**Kick-off: robotic tilt table with stepping drives**

Public rehabilitation hospitals are tendering for a tilt table that gets patients upright soon after a stroke or spinal injury, and steps their legs for them as they rise so that blood pressure holds. Today two therapists do this by hand. We expect to build 100 a year. Tenders score price and ten years of upkeep. Factory cost must therefore stay under €20,000, and a hospital workshop must reach the drives and electronics with hand tools.

**What it must do**
- Carry a 135 kg patient from flat to at least 80° upright.
- Set the trunk 25° forward and 5° back from the line of the legs.
- Bring the lying surface down to 620 mm and up to 750 mm for transfers.
- Step both legs at up to 80 steps a minute, in six half-hour sessions a day.
- Load each sole in time with the step, up to at least 400 N.
- Suit legs of 760 to 940 mm from hip to sole, and stiff ankles: soles set 10° each way in pitch and in sideways tilt.
- Stimulate leg muscles on eight channels, through touch-proof 2 mm plugs.
- Let one person lay the patient flat without power or tools, and take chest compressions when flat.

**What it must fit**
- Doors with 950 mm clear width, and rooms 2.7 m high with the table upright and fully raised.
- Two staff roll it between rooms: 340 kg empty at most.
- A 230 V socket, at a rated 950 W.
- The hospitals' accessories, which clamp to a 25 x 10 mm rail to EN ISO 19054.
- IEC 60601-1, spilt fluids and daily disinfectant wipes.

The designer's answer:

**What the patient asks of the table**

The patient weighs 135 kg, or 1,324 N. I put 92 kg of that on the back section and 43 kg on the legs. At 80 steps a minute each leg makes 40 swings a minute. Six half-hours a day come to 7,200 swings per leg. Upright, the legs hang below the tilt axis, so the space between the base rails must stay empty there.

**Low for transfer, high for standing**

The cushion's top lies 145 mm above the tilt axis. With a 940 mm leg the foot carriage hangs 540 mm below that axis. A table of fixed height would therefore lie at 685 mm or more, and the brief wants 620. The table needs a lift, and the lift must rise before the table stands.

| Choice | Alternative | Why it loses | Taken |
|---|---|---|---|
| Lift | Column under the axis | Stands where the legs hang; a pair beside them needs two drives kept in step | Parallelogram of four 520 mm links, one actuator |
| Tilt | Gear on the pivot | About 1,450 Nm, and another drive to stock | Same push-rod actuator as the lift |
| Thigh drive | Reducer on the hip shaft | Only 53 mm from shaft to cushion top, for a 400 Nm peak | Ball screw along the leg housing, working a crank |
| Sole load | A motor per foot | Two more drives | Spring that follows the step |
| Frames | Castings | Patterns for 100 a year | Sawn tube and laser-cut plate, welded |

The links turn from 6.6° to 40.8°, which moves the cushion from 560 to 840 mm. The lift frame's top falls about 10° toward the head, so the back can drop into hip extension.

**Forces at the slow joints**

The needs below are estimates, still to be tested.

| Joint | Needs | Has |
|---|---|---|
| Lift, lowest | 1,670 Nm | 12 kN x 0.194 m = 2,330 Nm |
| Tilt, flat | 1,450 Nm + 270 Nm from the gas spring = 1,720 Nm | 12 kN x 0.150 m = 1,800 Nm |
| Hip | 650 Nm | 10 kN x 0.106 m = 1,060 Nm |
| Leg length | 1,690 N | 1.25 Nm x 2.5 x 2π / 4 mm x 0.35 ≈ 1,710 N |

The lift, tilt and hip actuators turn on 12 mm pins in PTFE-lined bushes 10 mm long. At 12 kN they see 12,000 / (12 x 10) = 100 MPa.

**Stepping the thighs**

Each lever swings 45° about a shaft behind the thigh, 140 mm footward of the hip. Its crank is 115 mm long. A 150 W motor drives a 16 x 4 ball screw through a 2.5:1 belt. At 7,000 rpm the nut runs at 187 mm/s, and the lever at 93°/s. The cadence needs 90° in 1.5 s, or 60°/s on average.

Rated torque is 0.18 Nm x 2.5 x 2π / 4 mm x 0.85 x 0.106 m = 64 Nm. If the foot carries half of a 21.5 kg leg, the cuff lifts 105 N at 0.325 m, which is 34 Nm. The rest is for inertia and stiffness. A trapezoidal screw at 0.35 efficiency would leave 26 Nm, and the therapist couldn't move the leg by hand.

The lever's pivot isn't the patient's hip, so the cuff slides on a rail and swivels on a ball stud. The stud lets go at 200 N to spare a leg in spasm.

**Loading the soles**

Each foot unit sinks 40 mm against a coil spring of 5 mm wire, 33 mm mean diameter and 17 coils: 81,500 x 5⁴ / (8 x 33³ x 17) = 10.4 N/mm. With 9 mm of preload it gives 94 N at the top and about 490 N just short of the buffer. A ring load cell sits under it. The footplate then tips about its toe, so the heel can rise. A clamped spigot sets sideways tilt by 13° each way. Toothed plates set pitch by 12° each way, in steps of 6°.

The foot carriage runs on two profile rails inside the housing and reaches out through side slots, which brushes close. A gear motor and lead screw set leg length from 690 to 1,040 mm. The screw alone may creep under a stepping patient's jolts, so the motor has a spring-applied brake that grips whenever its leads are dead.

**Getting the patient down without power**

A toe-operated lever on the right rail releases the tilt actuator. Upright with the back raised 30°, table and patient lean forward with an estimated 730 Nm. A damped gas spring opposite the actuator pushes back with 920 Nm. Flat, the table lands on two polyurethane buffers. With the hip actuator, which holds the back section, they are meant to take chest compressions. The tilt actuator still has 900 − 886 = 14 mm of stroke there.

**Pieces, materials and processes**

| Family | Material | Process | What it asks of the shape |
|---|---|---|---|
| Base rails, links | S235 tube | Sawn, drilled, welded | Rails cut straight; link ends milled to fit their eyes |
| Lift cheeks; lift, tilt and hip actuator lugs | S355 plate | Laser, welded | Flat profiles; bores finished after welding |
| Spine beams, back tubes | S355 tube | Sawn, drilled | One beam drilled to serve both sides |
| Thigh levers | S355 plate | Laser, welded, chromed | Flat plate on ribs |
| Carriage, bridge | S355, 5 and 8 mm | Laser, folded | 1 mm shims take up the folds |
| Drive blocks | Aluminium 6061 | Milled | One bearing block for three drives |
| Pins; hip shaft | C45; 42CrMo4 | Turned | Plain steps and grooves |
| Housing face covers | Aluminium 5052, 2 mm | Laser, folded, ribs welded | Ribs carry a seated patient |
| Back cover, hatches | DC01, 1.5 mm | Laser, folded | Clinch and rivet nuts |
| Head-end cover | ABS, 3 mm | Vacuum formed | 3° draft |
| Cushions | Plywood, foam, coated fabric | Routed, formed, glued | Rounded edges |

Actuators, motors, screws, profile rails, castors, touch computer and stimulator are bought. Evenly shared, 435 kg puts 109 kg on each of the four castors, which are rated for 180. Castors are sized as if three of the four bore the load: 435 / 3 = 145 kg each, so these will do. On a very uneven floor two diagonal ones can carry 218 kg each for a while, which is still to be tested. That is over their rating, so the maker must allow it in writing, or stronger castors go in.

**Power, stop and cables**

A 600 W supply feeds the thigh drives with 48 V and the controls with 24 V. A 350 W control box feeds the four actuators and the length motor. A shunt regulator burns what a sinking leg gives back. The stop button cuts all seven motors.

Six cables run in clamps along the right rail, up a rear link and under the lift frame, with slack at each pin. The release's Bowden cable joins them at the link. Five cables enter the leg housing. The load cells' leads follow the carriage in energy chains. Four stimulation sockets sit on each side of the housing.

**Order of assembly, and service**

1. Weld the frames, finish their pivots and seats, and coat them.
2. Fit castors, brake linkage and electronics to the base, then links, lift frame and lift actuator.
3. Build the table aside: rails and length drive, thigh drives, hip shaft, covers, foot units, cushions.
4. Hoist it in, fit the tilt pins and actuator, and fit the gas spring with the table flat.
5. Clip on the cuffs, mount the console, connect the looms, and add the harness.

Two screwed hatches in the back cover open onto the drives and the boards. The leg-length drive lies between the thigh drives and the boards, and the back cover comes off only with the tilt actuator and gas spring unpinned. Hatches for thigh drives and boards alone would leave 250 mm of closed sheet over it. So a tongue of the drives' hatch reaches over its belt, and the boards' hatch over its motor. The belt guard slides 20 mm headward, past the screw's end, and lifts out. A ball-ended key reaches the motor's four screws past the belt. With these out and the pulley loose, the motor slides 45 mm back, clear of its block, and out through the boards' hatch.

**Check against the brief**

- 135 kg: to be tested. The length drive has less than 2% in hand with the whole patient on his feet; its 9 mm belt sets that limit, and a wider one has to raise it. The tilt drive has under 5% when flat, on an estimate: its load must be worked out from weighed parts, and a stronger actuator fitted if it proves higher.
- Tilt: met, 90°. Trunk: met, 30° forward and, with the lift raised, 10° back.
- Lying surface: met, 560 and 840 mm.
- 80 steps a minute: met on speed, if each 0.75 s swing ramps up in 0.26 s or less, and down as fast. Six sessions a day: to be tested.
- Sole load: met, 490 N. Leg length: met, 690 to 1,040 mm. Sole angles: met, 12° and 13°.
- Eight channels: met at the stimulator and its eight touch-proof sockets. Only four electrode leads are drawn, each with one 2 mm plug; eight channels need sixteen plugs, two to a channel, so the rest must be added.
- Lowering without power: to be tested with the back in line with the legs. Missed with the back raised: the hip actuator has no hand release, so the trunk stays up. It needs one with a lowering brake, on its own lever that works only with the table flat and the trunk above the line of the legs: with the lift low, a trunk let down further strikes the head-end cover. Room for it has yet to be found.
- Chest compressions: to be tested.
- Door: met, 851 mm over pedal and release lever, with the console swung fully inward, past the foot end.
- Ceiling: met, about 2,410 mm.
- Mass: met, 300 kg.
- 950 W: to be tested. The two units' output ratings add up to 950 W, but the lasting loads stay below that: 2 x 3.2 A x 48 V = 307 W for the thigh motors, at most 100 W for the controls and 350 W from the control box make 757 W. That leaves 193 W for losses.
- Accessory rail: met in size; its strength is to be tested. Reach with hand tools: met for the thigh drives, the boards and the leg-length motor, through the two hatches, and for the head-end electronics, under a cover held by two screws and a tray held by two screws and two hexagon pillars. For the lift, tilt, hip and head actuators, access to their pins and clips has yet to be checked on the model.
- IEC 60601-1, spills and wiping: to be tested.
- Ten years of upkeep: not worked out. It needs the lives of ball screws, belts, bushes and foot springs at 7,200 swings a day, and the price of replacing them.
- €20,000: not costed; a priced parts list with welding and assembly hours is needed before release. Welded tube and plate, one actuator type for lift and tilt, one belt stage for three drives, and springs at the feet serve it.

I accept only the last two of these weak spots:
- Only the controller makes the lift rise before the table stands; no latch enforces it. At full lift the longest leg setting leaves 53 mm under the carriage. Switches on lift and tilt, wired into the actuators' supply, must bar standing while low and sinking while upright; their settings have to be worked out.
- Carriage and bridge are reamed together, over shims picked to suit, so all of them must be replaced as a set.
- The large folded pieces need their edges broken by hand.

The hip actuator's hand release, the wider belt, the missing electrode leads and the switches on lift and tilt aren't yet in the model that follows, and I'm holding its release until they are.

design.py (build123d, millimetres) builds the pieces and their assembly, and ends with product, the parts list, where each made piece names the folder of its shop programs. Its other words: bodies: what moves as one, the first standing still; joins: how the copies of a body hold; joints: a tree, each at 0 in the pose drawn; stops: copies that meet at the end of a range; loops: pins that close a linkage; couples: gears, screws, belts and cables; springs: their two ends; cables: drawn only; order: each copy with the way it comes from, and how far; show: about six seconds of the product at work; bends: pressed aside as the other moves; carries: the load of its use; yearly: how many are made in a year; spec: the ratings, loads, sizes and flows of such a product; drives: what moves each axis; tools: tool points with their payload; tolerances: datums, sizes and fits that matter, by piece. Part 1 of 6:

FILE: design.py
"""Robotic tilt table with two stepping drives, upright at 80 degrees.

On the base, x runs across, y toward the head end and z up. On the table, y runs from the tilt axis
toward the head and z toward the patient. "Left" is the patient's left, +x.
"""

import math
from collections import defaultdict
from contextlib import contextmanager

from build123d import *


# ---------------------------------------------------------------- pose
LINK_ANGLE, TILT = 32.5, 80
THIGH_POSE = {1: 40, -1: 10}
SWIVEL_POSE = {1: 10, -1: 4}  # of the cuffs
CONSOLE_ANGLE = 236.5
SIDES = {1: "left", -1: "right"}

# ---------------------------------------------------------------- base
RAIL_X, RAIL_W, RAIL_H, RAIL_TOP, RAIL_Y = 350, 40, 100, 226, (150, 2090)
WALL, HEAVY_WALL, TUBE_R = 3, 4, 4  # of the frame tubes
BOX_HALF, BOX_FLOOR, BOX_R = 372, 145, 40
PAN_T, BOX_WALL, END_T, LID_T = 5, 3, 6, 5
PAN_TOP = BOX_FLOOR + PAN_T
FOOT_DEPTH, HEAD_DEPTH = 140, 175  # of the end boxes, outward from the rails' ends
FOOT_SHAFT = HEAD_SHAFT = 50  # castor stems and brake shafts, outward from the rails' ends
SOCKET_D = 38
LID_SCREWS = [(x, y) for x in (-179, 179) for y in (24, 112)]
TRAY_SCREWS = [(x, y) for x in (-179, 179) for y in (24, 150)]
CASTOR_X, WHEEL_D, WHEEL_W, CASTOR_W, TRAIL = 284, 125, 26, 88, 45
STEM_D, STEM_TOP, STEM_SCREW = 28, 200, 190  # 28 mm bed-castor stem with an 11 mm hexagon cam
HEX_AF, SHAFT_Z, BRAKE_ARM, BRAKE_THROW, BRAKE_LEAN = 11, 170, 42, 25, 10  # the levers lean headward, clear of the post's socket
PEDAL_L, PEDAL_W, BRAKE_HUB, BRAKE_SCREW = 190, 50, (24, 32), 25
TIE_X, TIE_T, TIE_H, BRAKE_LEVER_T = -350, 10, 16, 6  # the tie rod runs over the rear stub axle
BRACE_Y = 990
HORN_FOOT, HORN_HEEL, HORN_SLOPE, HORN_PLUG, HORN_STRAP = 465, 790, 30, 260, 286
CHEEK_T, LUG_T = 5, 10
COVER_PILLAR, COVER_PLAY, HEAD_COVER_T, COVER_DRAFT = 88, 0.1, 3, 3
HEAD_COVER_H = COVER_PILLAR + 2 - 2 * COVER_PLAY

# ---------------------------------------------------------------- lift
LINK_L, LINK_H, LINK_W, EYE_D, EYE_W = 520, 50, 25, 54, 26
FRONT_PIVOT, REAR_PIVOT = (750, 365), (1240, 184)
FRONT_PIN = (380, 10)  # on the lift frame, from the tilt axis
REAR_PIN = (FRONT_PIN[0] + REAR_PIVOT[0] - FRONT_PIVOT[0], FRONT_PIN[1] + REAR_PIVOT[1] - FRONT_PIVOT[1])
PIN_D, BUSH_D, BUSH_FLANGE, PLAY, PRESS = 20, 23, 1.5, 0.04, 0.02  # PTFE-lined flanged bushes
BEAM_X, BEAM_W, BEAM_TOP, BEAM_KINK, BEAM_END, BEAM_DROP = 295, 40, 35, 410, 937, -63
NOSE_D, NOSE_X = 70, (252, 315)
STUB_BOSS = 20
DECK_Z, DECK_Y = -68, (400, 940)
MID_TUBE_Y, REAR_TUBE_Y = 500, 905
CROSS_TUBE_H = {MID_TUBE_Y: 60, REAR_TUBE_Y: 40}
DECK_SCREWS = {MID_TUBE_Y: [(x, MID_TUBE_Y - 20) for x in (-180, -55, 55, 180)], REAR_TUBE_Y: [(x, REAR_TUBE_Y) for x in (-250, -55, 55, 250)]}
BEAM_PLUG_Y, BEAM_PLUG = 540, (16, 50)
BEAM_VENTS_Y, BEAM_VENT_X, BEAM_VENT_D = 900, 6, 5  # two small holes in each beam's top, near its end
LIFT_ANCHOR, LIFT_EYE = (2055, 150), (565, -100)
TILT_X, TILT_ANCHOR, TILT_EYE = 233, (763, -185), (-122, -144)  # the actuator is shut 1 degree past upright
GAS_ANCHOR, GAS_EYE = (812, 275), (335, -70)
RETURN_EYE, RETURN_FOOT = (-300, -112), (-345, -265)  # lug of the gas spring that lays the released table back
CUSHION_LOW, CUSHION_HIGH = 560, 840
RELEASE_AT, RELEASE_SCREWS, RELEASE_ARM = (1000, 148), [(-22, 26), (22, 26)], 110  # emergency lowering lever, outside the right rail
FLAT_BUFFER_Y, FLAT_BUFFER_D, FLAT_BUFFER_H, FLAT_BUFFER_SEAT = 482, 30, 20, 4  # the flat table rests on them, over the middle tube
FORK_W, CLEVIS_D, SMALL_FORK_W, SMALL_CLEVIS_D, EYE_BUSH_D = 30, 12, 16, 8, 14

# ---------------------------------------------------------------- looms: six cables and the release's Bowden cable side by side
LANE_PITCH, FIRST_LANE, LOOM_CLAMP_H, ENTRY_T = 10, 27, 12, 8
LANES = [FIRST_LANE + k * LANE_PITCH for k in range(7)]  # from the clamp's screw
RAIL_CLAMPS_Y, LINK_CLAMPS_Y, LIFT_CLAMP_X = (1780, 1450), (130, 300), -113
BOX_ENTRY, BOX_WAYS, TABLE_ENTRY, TABLE_WAYS = (-125, 198), 7, (LIFT_CLAMP_X - LANES[4], -30), 5

# ---------------------------------------------------------------- leg housing
SPINE_X, SPINE_W, SPINE_Z, SPINE_Y = 233, 30, (-45, 25), (-597, 497)
SPINE_IN, SPINE_OUT = SPINE_X - SPINE_W / 2, SPINE_X + SPINE_W / 2
HOUSING_HALF, HOUSING_BACK, BACK_COVER_END = 250, -95, 375
SHEET_T, COVER_T = 1.5, 2
UPPER_FACE, LOWER_FACE, COVER_STEP, SKIRT, COVER_CROWN = 85, 95, -45, (245, 445, 70), 6
SIDE_SCREWS, SIDE_SCREW_Z = (412, 177, -58, -293, -528), 5
UPPER_POSTS, POST_W, STRIP_X, STRIP_T, STRIP_SCREW_Z = (334, -5), 16, 240, 3, 55  # the strips lie 4 inside the bridge's wings
SLOT_TOP, SLOT_END = 49, UPPER_POSTS[1] - POST_W / 2  # of the side slots: open at the foot end, and 25 longer than the carriage's reach
BRUSH_T, BRUSH_BACK = 1.5, 8  # of the brushes that shut them
LOWER_POST_T, LOWER_POST_REACH, LOWER_STRIP_SCREW = 12, 80, (66, 87)  # the lower cover's posts reach over the slot from its two ends
LOWER_POSTS = ((SLOT_END, -1), (SPINE_Y[0], 1))  # root, and the way along y
CROWN_X = (115, 70)  # foot and top of the upper cover's crown
COVER_RIB_T, COVER_RIB_H, COVER_RIB_GAP, COVER_RIBS_Y = 4, 35, 1.5, range(-470, -79, 130)  # ribs under the covers take a seated patient to the posts and the housing's end
COVER_RIB_HALF, STRINGER_Y = STRIP_X - POST_W - COVER_RIB_GAP, (SPINE_Y[0] + COVER_RIB_GAP, COVER_RIBS_Y[-1] + 8)
SOCKETS_Y, SOCKET_Z = (-140, -160, -180, -200), -76
HIP = (425, 92)
HIP_LUG_X, HIP_STAY_X, HIP_HUB_D = 229, 60, 32
HOOD_X, HOOD_Y, HOOD_TOP = (60, 164, 238), (362, 404, 440), 120  # the upper cover rises over the hip shaft between and beside the levers; foot, crest and end
CRANK_SECTOR, RIB_SECTOR, COVER_GAP = 34, 24, 4  # round about the hip shaft, so that they keep this gap to the cover at every angle
FLAP_Y, FLAP_GAP, FLAP_HEM = (430, 438), 2.5, 133  # free edge over the hood and over the levers; it clears the hood at every hip angle
ANCHOR_TUBE_Y, DRIVE_EYE = 42, (85, -18)
BOARD_PLATE_Y, SERVO_AT, STIMULATOR_Y = (-570, -230), (150, -380), -360
TABLE_EARTH = (-205, -300)
HATCH_LAP = 16
HATCHES = {  # the opening's +x half, the screws there, and the middle of the vents; between them they bare the leg-length drive
    "Board hatch": ([(195, -575, 12), (195, -85, 12)], [(203, -545), (203, -265), (203, -115)], -405),
    "Drive hatch": ([(110, -50, 12), (110, 15, 20), (195, 15, 12), (195, 355, 12)], [(118, -30), (203, 45), (203, 325)], 185),
}

# ---------------------------------------------------------------- thigh drives, along y from the swing pin
THIGH_X, CRANK, THIGH_RANGE = 112, 115, 45
DRIVE_FLOOR, DRIVE_PLATE_T = -25, 10
BLOCK_Y, GUIDE_Y, MOTOR_Y, MOTOR_Z = (62, 86), (223, 248), 68, 48.1
BELT_Y, BELT_W, BELT_PITCH, TEETH = 43, 9, 3, (16, 40)  # 3GT belt, 183 long
SCREW_D, LEAD, JOURNAL_D, BEARING_D, BEARING_W = 16, 4, 10, 30, 18  # pair of 7200 bearings
BEARING_PROUD = 0.4  # of their block, so that the retainer clamps the outer rings
NUT_D, NUT_FLANGE, NUT_PCD, CROSSHEAD_T = 28, 10, 38, 16  # DIN 69051 flange nut 16 x 4
ROD_D, ROD_X, ROD_SEAT, STROKE_L, YOKE_Y = 12, 34, 4, 187, (-38, -24)
PIN_LOCK = (10, 0)  # a set screw holds each pin in its fork, so that it turns in the bush
MOTOR_PCD, RETAINER_T, GUARD_SCREW = 32, 5, (74, 24)
RETAINER_SCREWS = [(x, z) for x in (-15, 15) for z in (-15, 15)]
EYE_SCREWS, EYE_DOWELS = [(-22, 24), (22, 24)], [(-11, 24), (11, 24)]
BLOCK_SCREWS, BLOCK_DOWELS = ([(s * x, sum(BLOCK_Y) / 2) for s in (-1, 1)] for x in (33, 23))
DOWEL_SLOT_W, DOWEL_FLOAT = 5 + PLAY, 0.5  # the second dowel of a pair stands in a slot that points at the first, with this room each way
GUIDE_SCREWS = [(x, sum(GUIDE_Y) / 2) for x in (-21, 21)]
SWITCH_SPOTS, SWITCH_H = [(50.5, 108), (50.5, 214)], 24  # each trips as the crosshead's edge reaches its middle: 1 mm past the range, 4 before the buffers
SWITCH_SCREWS = (-8, 8)

# ---------------------------------------------------------------- thigh levers and cuffs
LEVER_W, LEVER_L, LEVER_T, RIB_X = 100, 345, 6, 36
LEVER_TOP = HIP_HUB_D / 2 + LEVER_T
CUFF_REACH = (95, 325)  # from the hip shaft. The cuff is strapped on 240 to 300 from the patient's hip, and slides 130 to 165 in a full step
CUFF_LEAD = 20  # of the cuff's middle beyond its runner's
CUFF_W, CUFF_L, CUFF_H, CUFF_T, CUFF_R, CUFF_FLANK = 144, 100, 170, 3, 55, 45  # an open trough, for thighs of 110 to 200
CUFF_KEEL = 37  # half width of its floor, to the flanks' corner
CUFF_BLOCK_L, CUFF_GUIDE_H, CARRIER_T, CARRIER_Y = 55, 16, 6, (-55, 80)  # wide miniature rail, size 15
CLIP_H, BALL_D, BALL_Z = 18, 12, 7  # the cuff swivels on one ball stud, and pulls off with it
CUFF_SWIVEL = round(math.degrees(math.atan2(CLIP_H - BALL_Z, CUFF_L / 2) + math.asin(BALL_Z / math.hypot(CLIP_H - BALL_Z, CUFF_L / 2))), 1)  # the shell's edge meets the carrier
CUFF_RAIL = (CUFF_LEAD - CUFF_REACH[1] - CUFF_BLOCK_L / 2, CUFF_LEAD - CUFF_REACH[0] + CUFF_BLOCK_L / 2)
CUFF_RAIL_SCREWS = [(x, sum(CUFF_RAIL) / 2 + y) for x in (-12, 12) for y in (-120, -40, 40, 120)]
CUFF_STOPS = [(26, CUFF_RAIL[0] - 4.25), (26, CUFF_RAIL[1] + 4.25)]
CUFF_BLOCK_SCREWS = [(x, y) for x in (-22.5, 22.5) for y in (-10, 10)]
SADDLE_X, SADDLE_T, SADDLE_GAP, SADDLE_SCREWS = (29, 57), 10, 2.5, [(35, 0), (44, 0)]
BAND_W, BAND_CLAMP_AT, BAND_SCREWS = 80, 40, (-28, 0, 28)  # the clamp lies so far up the flank
TAPE_T, LOOP_END, HOOK_END, PULL_FLAP = 1, 40, 70, 25  # hook-and-loop closures: how many degrees each half runs down the far side, and the free end

# ---------------------------------------------------------------- foot carriage
LEG_LENGTH, LEG_RANGE, LEG_OVERRUN = 1020, (690, 1040), 2  # from the patient's hip, 140 headward of the hip shaft, to the loaded sole
LEG_TRAVEL = (LEG_LENGTH - LEG_RANGE[1], LEG_LENGTH - LEG_RANGE[0])
CARRIAGE_HALF, CARRIAGE_Y, CARRIAGE_FACE, CARRIAGE_T, APRON_Y = 261, (-620, -335), 116, 5, -277
BRIDGE_Y, BRIDGE_L, BRIDGE_WING, BRIDGE_Z, BRIDGE_T, SHIM_T = -475, 148, 78, 28, 8, 1
FLANGE_BEVEL = 85  # of the carriage's flanges: finger room at the tilt pivots and the slots' ends
LENGTH_STOP, LENGTH_BAR, LENGTH_SEAT = 15, (30, 15), (84, 2)
LENGTH_STOPS_Y = (BRIDGE_Y + LEG_TRAVEL[0] - LEG_OVERRUN - BRIDGE_L / 2 - LENGTH_STOP / 2, BRIDGE_Y + LEG_TRAVEL[1] + LEG_OVERRUN + BRIDGE_L / 2 + LENGTH_STOP / 2)
GUIDE_X, GUIDE_H, GUIDE_RAIL_H, GUIDE_RAIL_Y = 195, 30, 17.5, (-580, -60)  # profile rail, size 20
GUIDE_BLOCKS = (-41, 41)
GUIDE_BLOCK_SCREWS = [(x, y) for x in (-16, 16) for y in (-18, 18)]
GUIDE_RAIL_SCREWS = range(GUIDE_RAIL_Y[0] + 20, GUIDE_RAIL_Y[1], 60)
RAIL_BAR_Y, RAIL_BAR_T, RAIL_SEAT, RAIL_SEAT_DEPTH = (LENGTH_STOPS_Y[0] - LENGTH_STOP / 2, LENGTH_STOPS_Y[1] + LENGTH_STOP / 2), 12, (-13, 10), 2  # the rail lies against the seat's +x side
LENGTH_DRIVE_Y = 37
LENGTH_SWITCHES = [(32, BRIDGE_Y + LEG_TRAVEL[0] - CROSSHEAD_T), (32, BRIDGE_Y + LEG_TRAVEL[1])]  # beside the nut bracket
CELL_ASIDE, CELL_HOLE_Y, CELL_PASS_Y, CELL_DROP_X = 105, -516, BRIDGE_Y + BRIDGE_L / 2 + 2, 110  # way of the load cells' leads: along the bridge's edge
CHAIN_ENDS_Y, CHAIN_Z, CHAIN_SCREWS = (BRIDGE_Y - 25, -335), 10, [(-9, 0), (9, 0)]  # their energy chains, from bridge to board plate
CARRIAGE_DOWELS, CARRIAGE_SCREWS = ([(BRIDGE_Y + y, 62) for y in row] for row in ((-58, 58), (-20, 20)))
CARRIAGE_BARS, CARRIAGE_BAR = (-598, -430), (440, 30, 10)
GRAB_X, GRAB_Y, GRAB_D, GRAB_H = 232, (-595, -398), 14, 40

# ---------------------------------------------------------------- foot units, from the arm's axis on the carriage's face
# As the knee comes forward, the spring raises the foot by 40, and the plate then tips about its toe: the heel rises by 207 more.
FOOT_X, FOOT_Y, STRIDE, FOOT_SINK, ROLL, PITCH, HEEL_LIFT = 115, -510, 30, 40, 13, 12, 60
SLIDER_T, SHELF_Y, STRIDE_CLAMP, SLIDER_PINS, SLOT_W = 8, -69, (48, 110), [(-14, -55), (14, -55)], 10.3
FOOT_RAIL_Y, FOOT_RAIL_SCREWS, FOOT_RUNNERS = (-82, 122), [(0, y) for y in range(-70, 111, 60)], (0, 80)
ARM_W, ARM_Y, ARM_Z, ROLL_Z = 50, (-26, 30), (SLIDER_T + GUIDE_H, 136), (136.5, 298)
ARM_LEG = (106, ARM_Z[0] + 24)  # top and face of the leg on the upper runner
SPRING_AT, SPRING_D, SPRING_WIRE, SPRING_COILS, SPRING_PRELOAD = (-46, 50), 38, 5, 17, 9  # 10.4 N/mm: 94 N at the top, 490 N just short of the buffer
CELL_T, CAP_T, CAP_NOSE, SEAT_T, BUFFER_T, SEAT_SCREWS = 8, 3, 60, 10, 5, [(x, SPRING_AT[1]) for x in (-7, 7)]
SPRING_Y = (SHELF_Y + SLIDER_T + CELL_T, ARM_LEG[0] - CAP_T)
SPRING_L = SPRING_Y[1] - SPRING_Y[0]
SPIGOT_D, SPIGOT_BORE, SPIGOT_IN, SPIGOT_NOTCH = 32, 20, 45, 10
ROLL_CLAMP, ROLL_NUT, SLIT_W, SLIT_SAW, SLIT_END = (19, 274), (11, 10), 2, 50, (39, 262)  # the slit ends in the saw's arc
PITCH_AT, HUMP_TOP, HUMP_R = (54, 195), 74, 4
ROSETTE_D, ROSETTE_T, ROSETTE_PCD, ROSETTE_PIN = 40, 10.5, 28, 6
CRADLE_T, CRADLE_PAD_T, CRADLE_LOW, CRADLE_Z, EAR_R = 4, 2, 57, (115, 312), 24
TOE_HINGE, TOE_PIN_D, TOE_BUSH_D, TOE_BLOCK_Y, TOE_BLOCK_Z = (66, 345), 8, 10, 56, (319, 354)
SOLE_Y, PLATE_T, SOLE_T = 86, 4, 5
PLATE_W, PLATE_Z, WING_Z, WING_H, HEEL_H = 140, (94, 374), (106, 284), 134, 100
PLATE_SCREWS = [(x, z) for x in (-20, 20) for z in (326, 347)]
TOE_SCREWS = [(-40, 329), (40, 329)]
ANKLE_AT, INSTEP_AT, STRAP_SCREWS, STRAP_PLATE_T = (SOLE_Y + 116, 124), (SOLE_Y + 24, 260), (-10, 10), 2

# ---------------------------------------------------------------- back section
CUSHION_HALF, CUSHION_Y, CUSHION_SHOULDER, CUSHION_CROWN, CUSHION_Z = 372, (455, 1628), 1360, 238, (75, 145)
BOARD_T, SKIN_T, FOAM_R = 15, 1, 12
PANEL_HALF, PANEL_Y, PANEL_GAP, WINDOW_Y = 88, (1180, 1472), 5, 1122
BACK_X, BACK_Y, BACK_Z, BACK_W = 190, (495, 1590), (35, 75), 30
BACK_SCREWS = [(x, y) for x in (-BACK_X, BACK_X) for y in (580, 1500)]
OUTRIGGERS_Y, SIDE_RAIL_X, SIDE_RAIL_Y, SIDE_RAIL_Z = (720, 1200), 350, (600, 1230), 45  # 17.5 under the cushion, for a rail clamp's jaw
OUTRIGGER_W, OUTRIGGER_T, RAIL_POST_T = 40, 12, 10  # flat under the cushion: 29 over the lift frame at full hip extension
HIP_EYE, HIP_RANGE = (405, -20), (-10, 30)
HEAD_TUBE_Y, HEAD_PIVOT, HEAD_EYE, HEAD_ANCHOR, HEAD_RANGE = 1105, (1150, 55), (1175, -5), (1530, 0), 20
HEAD_LEVER_T, HEAD_PLAY = 6, 1.6  # end play between the hinge's lugs, for plate, weld and powder coat
HEAD_LUG_X = (HEAD_LEVER_T + HEAD_PLAY + LUG_T) / 2
HEAD_SCREWS = [(x, y) for x in (-35, 35) for y in (1225, 1380)]
HANDLE_X, HANDLE_D, HANDLE_KNEE, HANDLE_TOP, HANDLE_R = 100, 18, 1665, (1692, 135), 27

# ---------------------------------------------------------------- harness: centre lines of the left half, (x, z, radius)
WEB_T, PAD_T, BELT_WEB, STRAP_WEB = 2, 5, 50, 38
BUCKLE_L, BUCKLE_TUCK, BUCKLE_BAR, LOOP_L, PULL_TAIL = 64, 8, 4, 20, 45
VEST_Z = CUSHION_Z[1] + WEB_T + 3
ANCHOR_BELT_Y, PELVIS_Y, CHEST_Y, SHOULDER_Y, SHOULDER_BUCKLE_Y, GROIN_BUCKLE_Y = 640, 600, 762, 1105, 915, 540
HANGER_X, CLAMP_T, CLAMP_SCREWS, ANCHOR_BUCKLE_X = 42, 3, (-14, 14), 265
TURN_BAR, TURN_BAR_D, TURN_CHEEK_X = (1135, 130), 16, 74  # the hanger straps turn over it, in the head panel's window
CAM_BASE, CAM_PIVOT, CAM_R, HANGER_TAIL = 4, (-34, 14), 8, 110  # their cam buckles, under the head tube
HANGER_SCREWS = [(s * HANGER_X + u, HEAD_TUBE_Y) for s in (-1, 1) for u in CLAMP_SCREWS]
PELVIS_LINE = [(40, VEST_Z + 1), (205, VEST_Z + 1, 45), (205, 322, 35), (20, 420, 40)]
CHEST_LINE = [(40, VEST_Z + 1), (185, VEST_Z + 1, 45), (185, 305, 50), (70, 380, 100)]
PELVIS_BUCKLE, CHEST_BUCKLE, SHOULDER_TAB, GROIN_TAB = 162, 70, 42, 82  # along the slanted run of each belt

# ---------------------------------------------------------------- console, along x from the post
POST_AT, POST_D, POST_TOP, POST_SOCKET_D, POST_PORT_Z, POST_PORT_D = (-320, 50), 50, 945, 62, 195, 22
POST_PLAY = 0.6  # for the raw tube and its powder coat
HUB_D, HUB_Z, LINER_D, SWIVEL_STOP_Z, SWIVEL_MIDDLE, SWIVEL = 60, (870, 993), 54, 900, CONSOLE_ANGLE - 90, 79.5
CONSOLE_ARM_Z, CONSOLE_ARM_H, CONSOLE_ARM_W, CONSOLE_KNEE, SCREEN_SLOPE = 961, 50, 30, 268, 23
STOP_X, START_X, HAND_X, CORD_AT, CORD_SCREW = 84, 115, 160, (-274, 48), (-258, 58)
SCREEN_W, SCREEN_H, SCREEN_T, SCREEN_AT, VESA = 410, 255, 47, 54, 75  # VESA 75

# ---------------------------------------------------------------- electronics, in the head-end box's frame
CONTROLLER, SERVO, BOARD_EDGE, BOARD_CORNER, PEG_INSET, STANDOFF_H = (130, 100), (100, 80), 5, 3, 8.6, 8
CONTROLLER_AT, RELAY_AT, CONTROL_BOX_AT, SUPPLY_AT, INLET_AT = (255, 87), (110, 87), (-120, 87), (0, 122), (225, 188)
TRAY_SLOTS, TRAY_EARTH, FEED_WAY, FEED_HOLE = (70, 156), (110, 155), (199, 148), 14
STOP_RELAY_AT, STOP_RELAY_H, STOP_RELAY_SCREWS = (297, 121), 22.5, [(-35, 0), (35, 0)]  # it lies on the pan
SHUNT_AT, SHUNT_H, SHUNT_SCREWS = (-290, 121), 30, [(-35, 0), (35, 0)]  # the pan cools it
LEFT, NEAR, FAR = (-1, 0), (0, -1), (0, 1)  # connectors: the board's edge, and the place along it
CONTROLLER_PLUGS = {"supply": (FAR, 0), "coil": (FAR, -35), "box": (FAR, 35), "bus": (LEFT, -31), "screen": (LEFT, 31), "stop": (LEFT, 14), "start": (LEFT, 0), "hand": (LEFT, -14)}
SERVO_PLUGS = {"power": (FAR, 28), "motor": (FAR, 10), "encoder": (FAR, -8), "bus": (FAR, -28), "power out": (NEAR, 28), "bus out": (NEAR, -28), "limits": (NEAR, 9), "load cell": (NEAR, -9)}
CONTROL_BOX_SCREWS = [(x, y) for x in (-158, 158) for y in (-35, 35)]
SUPPLY_SCREWS = [(x, y) for x in (-75, 75) for y in (-25, 25)]
RELAY_SCREWS = [(0, -52), (0, 52)]
STIMULATOR_SCREWS = [(x, y) for x in (-45, 45) for y in (-108, 108)]
INLET_SCREWS, EARTH_AT = (-20, 20), (150, 95)

CLINCH_HOLE, RIVET_NUT_HOLE = 5.4, 7  # for self-clinching M4 nuts in sheet and blind rivet nuts M5 in tubes
CLEAR = {3: 3.4, 4: 4.5, 5: 5.5, 6: 6.6, 8: 9}
SINK = {4: 8.96, 5: 11.2, 6: 13.44, 8: 17.92}  # ISO 10642 heads
X, Y, Z = Vector(1, 0, 0), Vector(0, 1, 0), Vector(0, 0, 1)
WAYS = {"x": X, "y": Y, "z": Z}


# ================================================================ sketches and features
def sin(degrees):
    return math.sin(math.radians(degrees))


def cos(degrees):
    return math.cos(math.radians(degrees))


def tan(degrees):
    return math.tan(math.radians(degrees))


def polar(radius, angle, about=(0, 0)):
    return about[0] + radius * cos(angle), about[1] + radius * sin(angle)


def tangent_corner(centre, radius, first, second):
    """Where the tangents at two angles of a circle meet, as a corner that is rounded to it."""
    return (*polar(radius / cos((first - second) / 2), (first + second) / 2, centre), radius)


def circle_of(diameter, count, first=45, about=(0, 0)):
    return [polar(diameter / 2, first + 360 * k / count, about) for k in range(count)]


def shifted(spots, by):
    return [(u + by[0], v + by[1]) for u, v in spots]


def mirrored(half):
    """A symmetric run of corners, from its +x half."""
    return half + [(-c[0], *c[1:]) for c in reversed(half)]


def rounded_run(corners, closed=True):
    """Lines and arcs through corners (u, v) or (u, v, radius); corners in space are (Vector, radius)."""
    points = [c[0] if isinstance(c[0], Vector) else Vector(c[0], c[1]) for c in corners]
    spans = []
    for k, (corner, here) in enumerate(zip(corners, points)):
        radius = corner[-1] if len(corner) > 2 or isinstance(corner[0], Vector) else 0
        if not radius:
            spans.append([here])
            continue
        back, on = (points[k - 1] - here).normalized(), (points[(k + 1) % len(points)] - here).normalized()
        half = back.get_angle(on) / 2
        spans.append([here + back * (radius / tan(half)), here + (back + on).normalized() * (radius / sin(half) - radius), here + on * (radius / tan(half))])
    edges = []
    for k, span in enumerate(spans):
        if len(span) == 3:
            edges.append(Edge.make_three_point_arc(*span))
        following = spans[(k + 1) % len(spans)][0]
        if (closed or k + 1 < len(spans)) and (following - span[-1]).length > 1e-5:
            edges.append(Edge.make_line(span[-1], following))
    return Wire(edges)


def outline(corners):
    return Face(rounded_run(corners))


def rect(u0, u1, v0, v1, radius=0):
    return outline([(u0, v0, radius), (u1, v0, radius), (u1, v1, radius), (u0, v1, radius)])


def disc(diameter, at=(0, 0)):
    return Face(Wire.make_circle(diameter / 2)).moved(Location((*at, 0)))


def hexagon(flats):
    return outline(circle_of(flats / cos(30), 6, 0))


def hull(first, second):
    """The outline stretched round two circles (u, v, radius)."""
    (a, ra), (b, rb) = (first[:2], first[2]), (second[:2], second[2])
    along = math.degrees(math.atan2(b[1] - a[1], b[0] - a[0]))
    open_by = math.degrees(math.acos((ra - rb) / math.dist(a, b)))
    round_a = [polar(ra, along + turn, a) for turn in (open_by, 180, -open_by)]
    round_b = [polar(rb, along + turn, b) for turn in (-open_by, 0, open_by)]
    return Face(Wire([Edge.make_three_point_arc(*round_a), Edge.make_line(round_a[2], round_b[0]), Edge.make_three_point_arc(*round_b), Edge.make_line(round_b[2], round_a[0])]))


def slot(a, b, width):
    return hull((*a, width / 2), (*b, width / 2))


def beside(corners, by, closed=False):
    """The same run of corners, moved to its left."""
    points, out = [Vector(c[0], c[1]) for c in corners], []
    for k, corner in enumerate(corners):
        came = (points[k] - points[k - 1] if k or closed else points[1] - points[0]).normalized()
        goes = (points[(k + 1) % len(points)] - points[k]).normalized() if closed or k + 1 < len(points) else came
        at = points[k] + Z.cross(came + goes) * (by / (1 + came.dot(goes)))
        out.append((at.X, at.Y, corner[2] - by * math.copysign(1, came.cross(goes).Z) if len(corner) > 2 and corner[2] else 0))
    return out


def band(corners, thickness):
    """The section of a bent sheet or strap, from its centre line."""
    return outline(beside(corners, thickness / 2) + beside(corners, -thickness / 2)[::-1])


def plane(axis, at):
    """Sketch plane across an axis: its coordinates are the other two, in the order x, y, z."""
    return {"x": Plane.YZ.offset(at), "y": Plane.XZ.offset(-at), "z": Plane.XY.offset(at)}[axis]


def spot(axis, at, where):
    return plane(axis, at).from_local_coords(where)


def pad(axis, start, end, *sketches, mode=Mode.ADD):
    extrude([plane(axis, start) * sketch for sketch in sketches], amount=abs(end - start), dir=WAYS[axis] * math.copysign(1, end - start), mode=mode)


def cut(axis, start, end, *sketches):
    pad(axis, start, end, *sketches, mode=Mode.SUBTRACT)


def holes(axis, start, end, diameter, spots=((0, 0),), sink=0):
    """Holes from the face at start; sink is the diameter of a 90 degree countersink there."""
    cut(axis, start, end, *(disc(diameter, at) for at in spots))
    if sink:
        inward = WAYS[axis] * math.copysign(1, end - start)
        add([Solid.make_cone(sink / 2, diameter / 2, (sink - diameter) / 2, Plane(spot(axis, start, at), z_dir=inward)) for at in spots], mode=Mode.SUBTRACT)


def dowel_seats(start, end, pair):
    """A reamed hole and a slot for two dowels that stand apart along x; both take the thrust along y."""
    first, (x, y) = pair
    holes("z", start, end, 5, [first])
    cut("z", start, end, slot((x - DOWEL_FLOAT, y), (x + DOWEL_FLOAT, y), DOWEL_SLOT_W))


def turn(profile, axis="z", at=(0, 0), mode=Mode.ADD):
    """Revolves corners (radius, position along the axis)."""
    origin, along = spot(axis, 0, at), WAYS[axis]
    across = Y if axis == "x" else X
    revolve(Plane(origin, x_dir=across, z_dir=across.cross(along)) * outline(profile), Axis(origin, along), mode=mode)


def sleeve(outer, bore, length, lead_in=0.5):
    """Profile of a bush with all edges broken."""
    r, b, c = outer / 2, bore / 2, lead_in
    return [(b + c, 0), (r - c, 0), (r, c), (r, length - c), (r - c, length), (b + c, length), (b, length - c), (b, c)]


def tube(axis, start, end, width, height, wall=WALL, at=(0, 0)):
    u, v = at
    pad(axis, start, end, rect(u - width / 2, u + width / 2, v - height / 2, v + height / 2, TUBE_R))
    cut(axis, start, end, rect(u - width / 2 + wall, u + width / 2 - wall, v - height / 2 + wall, v + height / 2 - wall, TUBE_R - wall))


def bent_rod(corners, diameter):
    run = rounded_run(corners, closed=False)
    sweep(Plane(run @ 0, z_dir=run % 0) * disc(diameter), run)


def round_ends(part, thickness, radius):
    """Rounds the four corners of a pad."""
    fillet([e for e in part.edges().filter_by(GeomType.LINE) if abs(e.length - thickness) < 1e-4], radius)


# ================================================================ base
def make_rail():
    with BuildPart() as p:
        tube("y", *RAIL_Y, RAIL_W, RAIL_H, HEAVY_WALL, at=(0, RAIL_TOP - RAIL_H / 2))
        holes("x", RAIL_W / 2, -RAIL_W / 2, PIN_D + 0.2, [REAR_PIVOT])
        holes("z", RAIL_TOP - RAIL_H, RAIL_TOP - RAIL_H + HEAVY_WALL, RIVET_NUT_HOLE, [(0, y) for y in RAIL_CLAMPS_Y])  # for the loom clamps
        holes("x", -RAIL_W / 2, HEAVY_WALL - RAIL_W / 2, RIVET_NUT_HOLE, shifted(RELEASE_SCREWS, RELEASE_AT))
    return p.part


def make_brace():
    with BuildPart() as p:
        tube("x", -RAIL_X + RAIL_W / 2, RAIL_X - RAIL_W / 2, 40, 60, HEAVY_WALL)
        holes("z", -30, -30 + HEAVY_WALL, 5)  # vent
    return p.part


def box_pan(depth, shaft):
    """An end box's floor; y runs outward from the rails' ends."""
    pad("z", BOX_FLOOR, PAN_TOP, outline(mirrored([(BOX_HALF, END_T), (BOX_HALF, depth, BOX_R)])))
    holes("z", PAN_TOP, BOX_FLOOR, STEM_D + 0.4, [(-CASTOR_X, shaft), (CASTOR_X, shaft)])


def make_foot_pan():
    with BuildPart() as p:
        box_pan(FOOT_DEPTH, FOOT_SHAFT)
    return p.part


def make_head_pan():
    with BuildPart() as p:
        box_pan(HEAD_DEPTH, HEAD_SHAFT)
        holes("z", BOX_FLOOR, PAN_TOP, CLEAR[4], shifted(SUPPLY_SCREWS, SUPPLY_AT) + shifted(STOP_RELAY_SCREWS, STOP_RELAY_AT) + shifted(SHUNT_SCREWS, SHUNT_AT))
        holes("z", PAN_TOP, BOX_FLOOR, 5, [EARTH_AT])
        cut("z", BOX_FLOOR, PAN_TOP, *(slot((x, 80), (x, 130), 6) for x in range(-220, -139, 20)))  # air inlet
    return p.part


def box_wall(depth, shaft):
    middle = BOX_WALL / 2
    pad("z", PAN_TOP, RAIL_TOP, band(mirrored([(BOX_HALF - middle, END_T), (BOX_HALF - middle, depth - middle, BOX_R - middle)]), BOX_WALL))
    holes("x", -BOX_HALF, BOX_HALF, 13.5, [(shaft, SHAFT_Z)])


def make_foot_wall():
    with BuildPart() as p:
        box_wall(FOOT_DEPTH, FOOT_SHAFT)
    return p.part


def make_head_wall():
    x, z = INLET_AT
    with BuildPart() as p:
        box_wall(HEAD_DEPTH, HEAD_SHAFT)
        cut("y", HEAD_DEPTH - BOX_WALL, HEAD_DEPTH, rect(x - 14.5, x + 14.5, z - 24, z + 24, 2))  # IEC C14 inlet module
        holes("y", HEAD_DEPTH, HEAD_DEPTH - BOX_WALL, 3, [(x + u, z) for u in INLET_SCREWS])
        cut("y", HEAD_DEPTH - BOX_WALL, HEAD_DEPTH, *(slot((u, 200), (u, 216), 5) for u in range(-140, 141, 20)))  # air outlet
        corner = (BOX_R - BOX_HALF, HEAD_DEPTH - BOX_R)
        cut("z", RAIL_TOP - 28, RAIL_TOP, outline([corner, polar(2 * BOX_R, 107, corner), polar(2 * BOX_R, 131, corner)]))  # the tie rod goes in here
    return p.part


def box_end():
    inner, low = RAIL_X - RAIL_W / 2 - 2, RAIL_TOP - RAIL_H
    pad("y", 0, END_T, outline(mirrored([(inner - 15, BOX_FLOOR, 5), (inner, low, 3), (BOX_HALF, low, 3), (BOX_HALF, RAIL_TOP)])))
    cut("y", 0, END_T, *(rect(x - 14, x + 14, PAN_TOP + 2, RAIL_TOP - HEAVY_WALL, 3) for x in (-RAIL_X, RAIL_X)))  # way for tie rod and cables


def make_foot_end_plate():
    with BuildPart() as p:
        box_end()
    return p.part


def entry_screws(ways):
    return [(s * (ways * LANE_PITCH / 2 + 8), 0) for s in SIDES]


def entry_window(ways, at):
    half = ways * LANE_PITCH / 2 + 1
    return rect(at[0] - half, at[0] + half, at[1] - 11, at[1] + 11, 2)


def make_head_end_plate():
    with BuildPart() as p:
        box_end()
        cut("y", 0, END_T, entry_window(BOX_WAYS, BOX_ENTRY))
        holes("y", 0, END_T, 4, shifted(entry_screws(BOX_WAYS), BOX_ENTRY))
    return p.part


def make_castor_socket():
    with BuildPart() as p:
        turn(sleeve(SOCKET_D, STEM_D + 0.2, STEM_TOP - PAN_TOP))
        holes("x", SOCKET_D / 2, -SOCKET_D / 2, 14, [(0, SHAFT_Z - PAN_TOP)])
        holes("x", SOCKET_D / 2, 0, CLEAR[6], [(0, STEM_SCREW - PAN_TOP)])
    return p.part


def make_castor_gusset():
    socket = FOOT_SHAFT - SOCKET_D / 2
    with BuildPart() as p:  # takes the trailing castor's moment into the end plate
        pad("x", -END_T / 2, END_T / 2, outline([(END_T, PAN_TOP), (socket, PAN_TOP), (socket, STEM_TOP - 2), (END_T, RAIL_TOP - 12)]))
    return p.part


def make_lid_post():
    height = RAIL_TOP - PAN_TOP
    with BuildPart() as p:
        turn([(0, 0), (6.5, 0), (7, 0.5), (7, height - 0.5), (6.5, height), (0, height)])
        holes("z", height, height - 18, 5)
    return p.part


def make_post_socket():
    with BuildPart() as p:
        turn(sleeve(POST_SOCKET_D, POST_D + POST_PLAY, RAIL_TOP - 1 - PAN_TOP))
        holes("x", POST_SOCKET_D / 2, 0, 6, [(0, 15), (0, 60)])
        holes("y", POST_SOCKET_D / 2, 0, POST_PORT_D, [(0, POST_PORT_Z - PAN_TOP)])
    return p.part


def make_horn_cheek():
    y, z = FRONT_PIVOT
    with BuildPart() as p:
        pad("x", -CHEEK_T / 2, CHEEK_T / 2, outline([(HORN_FOOT + 3, RAIL_TOP), (HORN_HEEL + 30, RAIL_TOP), (HORN_HEEL + 30, RAIL_TOP + 2), (HORN_HEEL, RAIL_TOP + 2, 30), (y + 28, RAIL_TOP + (y + 28 - HORN_FOOT) * tan(HORN_SLOPE), 24), (HORN_FOOT + 3, RAIL_TOP + 3 * tan(HORN_SLOPE))]))
        holes("x", CHEEK_T / 2, -CHEEK_T / 2, PIN_D, [(y, z)])
    return p.part


def make_horn_strap():
    half = RAIL_W / 2 - CHEEK_T
    with BuildPart() as p:
        pad("z", -WALL, 0, rect(-half, half, WALL / tan(HORN_SLOPE), HORN_STRAP))
        holes("z", 0, -WALL, 22, [(0, HORN_PLUG)])
    return p.part


def make_horn_back():
    half = RAIL_W / 2 - CHEEK_T
    with BuildPart() as p:
        pad("y", -WALL, 0, rect(-half, half, 0, 100))
    return p.part


def lug(corners, eye, thickness=LUG_T, bore=CLEVIS_D, nose=14):
    """A plate across x whose corners lead to a round nose with a reamed eye."""
    pad("x", -thickness / 2, thickness / 2, outline(corners), disc(2 * nose, eye))
    holes("x", thickness / 2, -thickness / 2, bore, [eye])


def make_gas_spring_anchor():
    y, z = GAS_ANCHOR
    with BuildPart() as p:
        lug([(HORN_HEEL - 8, RAIL_TOP), (y + 12, RAIL_TOP), (y + 8, z - 3), (y - 2, z + 8), (HORN_HEEL - 8, z + 8)], GAS_ANCHOR, 6, SMALL_CLEVIS_D, 9)
    return p.part


def make_lift_anchor():
    y, z = LIFT_ANCHOR
    with BuildPart() as p:
        lug([(y, z - 13), (RAIL_Y[1], BOX_FLOOR), (RAIL_Y[1], z + 50), (y + 14, z + 16, 8), (y, z + 13)], LIFT_ANCHOR, bore=EYE_BUSH_D)
    return p.part


def post_in_foot_box():
    return -POST_AT[0], RAIL_Y[0] - POST_AT[1]


def make_foot_lid():
    x, y = post_in_foot_box()
    with BuildPart() as p:
        pad("z", 0, LID_T, rect(-BOX_HALF, BOX_HALF, 0, FOOT_DEPTH, BOX_R))
        holes("z", LID_T, 0, CLEAR[5], LID_SCREWS, SINK[5])
        holes("z", LID_T, 0, POST_D + 1, [(x, y)])
        holes("z", LID_T, 0, 10, [(-CORD_AT[0], RAIL_Y[0] - CORD_AT[1])])
        holes("z", LID_T, 0, 4, [(-CORD_SCREW[0], RAIL_Y[0] - CORD_SCREW[1])])
    return p.part


def head_cover_body(inset=0, below=0):
    """The head-end cover's outside, or with inset its inside: drafted walls and a rounded top edge."""
    with BuildPart() as p:
        rim = mirrored([(BOX_HALF, 0, 20), (BOX_HALF, HEAD_DEPTH, BOX_R)])
        extrude(plane("z", -below) * outline(beside(rim, inset - below * tan(COVER_DRAFT), closed=True)), amount=HEAD_COVER_H - inset + below, dir=Z, taper=COVER_DRAFT)
        fillet(p.faces().sort_by(Axis.Z)[-1].edges(), 9 - inset)
    return p.part


def make_head_cover():
    with BuildPart() as p:
        add(head_cover_body())
        add(head_cover_body(HEAD_COVER_T), mode=Mode.SUBTRACT)
        holes("z", HEAD_COVER_H, HEAD_COVER_H - HEAD_COVER_T, 10, TRAY_SCREWS[1::2])
    return p.part


def board_holes(size):
    return [(x * (size[0] / 2 - BOARD_EDGE), y * (size[1] / 2 - BOARD_EDGE)) for x in (-1, 1) for y in (-1, 1)]


TRAY_NUTS = shifted(CONTROL_BOX_SCREWS, CONTROL_BOX_AT) + shifted(RELAY_SCREWS, RELAY_AT) + [TRAY_EARTH]


def make_tray():
    with BuildPart() as p:
        pad("x", -330, 330, band([(13, -14), (13, 1, 3), (163, 1, 3), (163, -14)], 2))
        holes("z", 2, 0, CLEAR[5], TRAY_SCREWS)
        holes("z", 2, 0, CLINCH_HOLE, TRAY_NUTS)
        holes("z", 2, 0, 4.2, shifted(board_holes(CONTROLLER), CONTROLLER_AT))
        cut("z", 0, 2, *(slot((x, 40), (x, 132), 30) for x in TRAY_SLOTS), disc(FEED_HOLE, FEED_WAY))  # cable ways
    return p.part


def make_brake_hub():
    diameter, length = BRAKE_HUB
    with BuildPart() as p:
        turn([(0, 0), (diameter / 2 - 0.5, 0), (diameter / 2, 0.5), (diameter / 2, length - 0.5), (diameter / 2 - 0.5, length), (0, length)])
        cut("z", 0, length, hexagon(HEX_AF + 0.1))
        holes("y", diameter / 2, 0, 6, [(0, BRAKE_SCREW)])
    return p.part


def brake_shaft(half):
    pad("z", -half, half, hexagon(HEX_AF))


def make_pedal_shaft():
    with BuildPart() as p:
        brake_shaft(BOX_HALF + 1 + BRAKE_HUB[1])
    return p.part


def make_brake_shaft():
    with BuildPart() as p:
        brake_shaft(BOX_HALF)
    return p.part


def make_brake_lever():
    half = BRAKE_LEVER_T / 2
    with BuildPart() as p:
        pad("x", -half, half, hull((0, 0, 19.5), (0, BRAKE_ARM, 10)))
        holes("x", half, -half, BRAKE_HUB[0] + 0.2)
        holes("x", half, -half, SMALL_CLEVIS_D, [(0, BRAKE_ARM)])
    return p.part


TIE_L = RAIL_Y[1] - RAIL_Y[0] + FOOT_SHAFT + HEAD_SHAFT


def make_tie_rod():
    with BuildPart() as p:
        pad("y", -12, TIE_L + 12, rect(-TIE_T / 2, TIE_T / 2, -TIE_H / 2, TIE_H / 2))
        holes("x", TIE_T / 2, -TIE_T / 2, SMALL_CLEVIS_D, [(0, 0), (TIE_L, 0)])
    return p.part


def make_pedal():
    with BuildPart() as p:
        pad("z", 0, 6, slot((0, (PEDAL_W - PEDAL_L) / 2), (0, (PEDAL_L - PEDAL_W) / 2), PEDAL_W))
    return p.part


# ================================================================ lift
def make_link():
    with BuildPart() as p:
        tube("y", 14, LINK_L - 14, LINK_W, LINK_H)
        holes("x", LINK_W / 2, -LINK_W / 2, EYE_D, [(0, 0), (LINK_L, 0)])
        holes("z", -LINK_H / 2, -LINK_H / 2 + WALL, RIVET_NUT_HOLE, [(0, y) for y in LINK_CLAMPS_Y])  # vents, and for the loom clamps
    return p.part


def make_link_eye():
    with BuildPart() as p:
        turn(sleeve(EYE_D, BUSH_D, EYE_W))
    return p.part


def make_gas_spring_lug():
    y, z = GAS_EYE
    with BuildPart() as p:
        lug([(y - 8, z + 2), (y + 4, z - 8), (y + 55, -LINK_H / 2), (y - 2, -LINK_H / 2)], GAS_EYE, 6, SMALL_CLEVIS_D, 9)
    return p.part


def pin_end(length):
    """Profile of a pivot's running end, from its shoulder at z = 0."""
    r = (PIN_D - PLAY) / 2
    return [(r, 0), (r, length - 1), (r - 0.6, length), (0, length)]


def make_link_pin():
    with BuildPart() as p:
        turn([(0, -4), (14, -4), (15, -3), (15, 0), *pin_end(RAIL_W)])
        holes("z", RAIL_W, RAIL_W - 22, 8)
    return p.part


BOSS_X, BOSS_SEAT = (SPINE_IN - 6, NOSE_X[0] - BUSH_FLANGE - 1), 25
TILT_GRIP = NOSE_X[1] + BUSH_FLANGE + 0.5 - BOSS_X[1] + BOSS_SEAT


def make_tilt_pin():
    with BuildPart() as p:
        turn([(0, -5), (24, -5), (25, -4), (25, 0), *pin_end(TILT_GRIP)])
        holes("z", -5, TILT_GRIP, 10, sink=SINK[8])
    return p.part

def make_spine_boss():
    length = BOSS_X[1] - BOSS_X[0]
    with BuildPart() as p:
        turn(sleeve(31.8, 1, length)[1:5] + [(0, length), (0, 0)])
        holes("z", length, length - BOSS_SEAT, PIN_D, sink=PIN_D + 1)
        holes("z", 0, length, 8)
    return p.part


STUB_L = EYE_W + 2 * BUSH_FLANGE + 1


def make_stub_axle():
    with BuildPart() as p:
        turn([(0, -STUB_BOSS - RAIL_W), (PIN_D / 2 - 1, -STUB_BOSS - RAIL_W), (PIN_D / 2, -STUB_BOSS - RAIL_W + 1), (PIN_D / 2, -STUB_BOSS), (24, -STUB_BOSS), (24, -0.5), (23.5, 0), *pin_end(STUB_L)])
        holes("z", STUB_L, STUB_L - 22, 8)
    return p.part


def make_pivot_cap():
    with BuildPart() as p:
        turn([(0, 0), (15, 0), (15, 4), (14, 5), (0, 5)])
        holes("z", 5, 0, CLEAR[8], sink=SINK[8])
    return p.part


CLIPS = {CLEVIS_D: (10, 20, 1.2), SMALL_CLEVIS_D: (7, 14, 0.9)}  # DIN 6799: groove, outside, thickness


def clevis_pin(diameter, grip):
    groove, _, thickness = CLIPS[diameter]
    r, start, end = (diameter - PLAY) / 2, grip + 0.3, grip + 0.35 + thickness
    turn([(0, -3), (r + 2.5, -3), (r + 3, -2.5), (r + 3, 0), (r, 0), (r, start), (groove / 2, start), (groove / 2, end), (r, end), (r, end + 2), (r - 0.5, end + 2.5), (0, end + 2.5)])


def make_clevis_pin():
    with BuildPart() as p:
        clevis_pin(CLEVIS_D, FORK_W)
    return p.part


def make_small_clevis_pin():
    with BuildPart() as p:
        clevis_pin(SMALL_CLEVIS_D, SMALL_FORK_W)
    return p.part


def lift_cheek(belly):
    y, z = REAR_PIN
    pad("x", -CHEEK_T / 2, CHEEK_T / 2, outline([(16, BEAM_TOP), (16, -40), *belly, (800, -88, 30), (y - 24, z - 27, 22), (y + 26, z - 27, 22), (BEAM_END, -108), (BEAM_END, BEAM_DROP, WALL), (BEAM_KINK, BEAM_TOP, 20)]))
    holes("x", CHEEK_T / 2, -CHEEK_T / 2, NOSE_D)
    holes("x", CHEEK_T / 2, -CHEEK_T / 2, PIN_D + 0.2, [FRONT_PIN])
    holes("x", CHEEK_T / 2, -CHEEK_T / 2, PIN_D, [REAR_PIN])


def make_outer_cheek():
    with BuildPart() as p:
        lift_cheek([(230, -110, 40), (440, -28, 60)])
    return p.part


def make_inner_cheek():
    with BuildPart() as p:  # its belly shields the tilt actuator
        lift_cheek([(118, -74, 10), (125, -160, 10), (198, -214, 15), (307, -156, 20), (545, -134, 15), (590, -56, 30)])
    return p.part


BEAM_SLOPE = math.degrees(math.atan2(BEAM_DROP - BEAM_TOP, BEAM_END - BEAM_KINK))
BEAM_PLUG_AT = (0, BEAM_PLUG_Y, BEAM_TOP + (BEAM_PLUG_Y - BEAM_KINK) * tan(BEAM_SLOPE) + WALL / cos(BEAM_SLOPE))


def beam_plug_outline(grow=0):
    width, length = BEAM_PLUG
    return slot((0, (width - length) / 2), (0, (length - width) / 2), width + 2 * grow)


def make_beam_strap():
    with BuildPart() as p:
        pad("x", -BEAM_W / 2, BEAM_W / 2, band(beside([(0, BEAM_TOP), (BEAM_KINK, BEAM_TOP, 20), (BEAM_END, BEAM_DROP, WALL), (BEAM_END, -108)], WALL / 2), WALL))
        slope = Pos(BEAM_PLUG_AT) * Rot(BEAM_SLOPE, 0, 0)
        vents = [disc(BEAM_VENT_D, (s * BEAM_VENT_X, (BEAM_VENTS_Y - BEAM_PLUG_Y) / cos(BEAM_SLOPE))) for s in SIDES]
        extrude([slope * opening for opening in (beam_plug_outline(), *vents)], amount=2 * WALL, both=True, mode=Mode.SUBTRACT)
    return p.part


def make_nose():
    with BuildPart() as p:
        turn(sleeve(NOSE_D, BUSH_D, NOSE_X[1] - NOSE_X[0]))
    return p.part


def lift_cross_tube(y):
    half, height = BEAM_X - BEAM_W / 2, CROSS_TUBE_H[y]
    tube("x", -half, half, 60, height, HEAVY_WALL, at=(0, -height / 2))
    holes("z", 0, -HEAVY_WALL, RIVET_NUT_HOLE, shifted(DECK_SCREWS[y], (0, -y)))
    holes("z", -height, HEAVY_WALL - height, RIVET_NUT_HOLE, [(LIFT_CLAMP_X, 0)])  # for a loom clamp


def make_middle_tube():
    with BuildPart() as p:
        lift_cross_tube(MID_TUBE_Y)
    return p.part


def make_rear_tube():
    with BuildPart() as p:
        lift_cross_tube(REAR_TUBE_Y)
    return p.part


def make_lift_lug():
    y, z = LIFT_EYE
    with BuildPart() as p:
        lug([(MID_TUBE_Y + 30, DECK_Z - 55), (y, z - 13), (y, z + 13), (MID_TUBE_Y + 30, DECK_Z - 5)], LIFT_EYE, bore=EYE_BUSH_D)
    return p.part


def make_tilt_anchor():
    y, z = TILT_ANCHOR
    with BuildPart() as p:
        lug([(y, z - 14), (y + 40, z - 14, 30), (REAR_TUBE_Y + 25, DECK_Z - 50), (REAR_TUBE_Y + 25, DECK_Z - 40), (REAR_TUBE_Y - 30, DECK_Z - 40), (REAR_TUBE_Y - 30, DECK_Z - 5), (REAR_TUBE_Y - 45, DECK_Z - 5), (y + 25, z + 14, 15), (y, z + 14)], TILT_ANCHOR, bore=EYE_BUSH_D, nose=15)
    return p.part


def make_deck():
    half = BEAM_X - BEAM_W / 2 - 2
    with BuildPart() as p:
        pad("x", -half, half, band([(DECK_Y[0], -20), (DECK_Y[0], 1, 3), (DECK_Y[1] - 1, 1, 3), (DECK_Y[1] - 1, -40)], COVER_T))
        holes("z", COVER_T, 0, CLEAR[5], sum(DECK_SCREWS.values(), []))
    return p.part


# ================================================================ leg housing
SPINE_MID, SPINE_H = sum(SPINE_Z) / 2, SPINE_Z[1] - SPINE_Z[0]
BOARD_PLATE_SCREWS, HIP_COVER_SCREWS = (BOARD_PLATE_Y[0] + 20, BOARD_PLATE_Y[1] - 20), (400, FLAT_BUFFER_Y)


def make_spine_beam():
    with BuildPart() as p:  # drilled through both walls, so one piece serves both sides
        tube("y", *SPINE_Y, SPINE_W, SPINE_H, at=(0, SPINE_MID))
        holes("x", SPINE_W / 2, -SPINE_W / 2, 32)
        holes("x", SPINE_W / 2, -SPINE_W / 2, RIVET_NUT_HOLE, [(y, SIDE_SCREW_Z) for y in SIDE_SCREWS])
        holes("z", SPINE_Z[0], SPINE_Z[0] + WALL, RIVET_NUT_HOLE, [(0, y) for y in BOARD_PLATE_SCREWS + HIP_COVER_SCREWS])
    return p.part


def make_anchor_tube():
    with BuildPart() as p:
        tube("x", -SPINE_IN, SPINE_IN, 40, 60, HEAVY_WALL)
        holes("z", -30, -30 + HEAVY_WALL, 5)  # vent
    return p.part


def make_drive_lug():
    y, z = ANCHOR_TUBE_Y + 20 - DRIVE_EYE[0], 0
    with BuildPart() as p:
        lug([(y, z - 20), (y + 8, z - 13, 5), (0, -13), (0, 13), (y + 8, z + 13, 5), (y, z + 20)], (0, 0), bore=EYE_BUSH_D)
    return p.part


def make_tilt_lug():
    (y, z), nose, heel = TILT_EYE, 18, SOCKETS_Y[1] + 7
    with BuildPart() as p:  # hollowed only as far as the actuator's fork needs
        lug([(heel, SPINE_Z[0]), (heel, z + 20, 30), polar(nose, 200, TILT_EYE), polar(nose, -13, TILT_EYE), (y + 23, z + 17, 15), (70, SPINE_Z[0] - 10), (70, SPINE_Z[0])], TILT_EYE, bore=EYE_BUSH_D, nose=nose)
        holes("x", LUG_T / 2, -LUG_T / 2, 13, [(SOCKETS_Y[0], SOCKET_Z)])  # room for a lead socket
    return p.part


def make_return_lug():
    with BuildPart() as p:
        lug([(RETURN_FOOT[0], SPINE_Z[0]), polar(14, 200, RETURN_EYE), polar(14, -15, RETURN_EYE), (RETURN_FOOT[1], SPINE_Z[0])], RETURN_EYE, bore=EYE_BUSH_D)
    return p.part


def make_hip_lug():
    y, z = HIP
    with BuildPart() as p:
        lug([(y - 50, SPINE_Z[1]), (y + 22, SPINE_Z[1]), (y + 17, z), (y - 16, z + 5)], HIP, bore=PIN_D, nose=18)
    return p.part


def make_hip_stay():
    (y, z), root, top = HIP, ANCHOR_TUBE_Y + 20, SPINE_Z[0] + 60
    with BuildPart() as p:  # takes the thigh drive's thrust from the hip shaft back to the anchor tube
        lug([(root, top - 50), (y - 45, z - 62, 40), (y + 12, z - 13), (y - 17, z + 2), (y - 24, z - 13, 8), (y - 60, z - 13, 40), (root, top - 2)], HIP, bore=PIN_D, nose=18)
    return p.part


def make_housing_end():
    strip, brush, top = STRIP_X + STRIP_T, SLOT_TOP + BRUSH_BACK, LOWER_FACE - COVER_T
    with BuildPart() as p:  # notched, so that nothing is caught in the end of a side slot
        pad("y", -WALL, 0, outline(mirrored([(SPINE_OUT, HOUSING_BACK + SHEET_T + 0.5, 3), (SPINE_OUT, SPINE_Z[1], 3), (SPINE_IN, SPINE_Z[1], 3), (SPINE_IN, brush, 3), (strip, brush, 3), (strip, top, 3)])))
    return p.part


def make_rail_bar():
    floor = RAIL_SEAT_DEPTH - RAIL_BAR_T
    with BuildPart() as p:  # both seats are milled and tapped in one setting, in the welded spine
        pad("y", *RAIL_BAR_Y, rect(GUIDE_X - SPINE_IN, SPINE_IN - GUIDE_X, floor, RAIL_SEAT_DEPTH))
        cut("y", *RAIL_BAR_Y, rect(*RAIL_SEAT, 0, RAIL_SEAT_DEPTH))
        holes("z", 0, floor, 5, [(0, y) for y in GUIDE_RAIL_SCREWS])
    return p.part


def make_length_bar():
    (width, height), (seat, depth) = LENGTH_BAR, LENGTH_SEAT
    with BuildPart() as p:  # the bearing block's seat and dowel holes are cut in the welded spine, true to the rail seats
        pad("x", -SPINE_IN, SPINE_IN, rect(-width / 2, width / 2, -depth, height - depth))
        cut("y", -width / 2, width / 2, rect(-seat / 2, seat / 2, -depth, 0))
        holes("z", 0, height - depth, CLEAR[6], [(x, 0) for x, _ in BLOCK_SCREWS])
        dowel_seats(0, height - depth, [(x, 0) for x, _ in BLOCK_DOWELS])
    return p.part
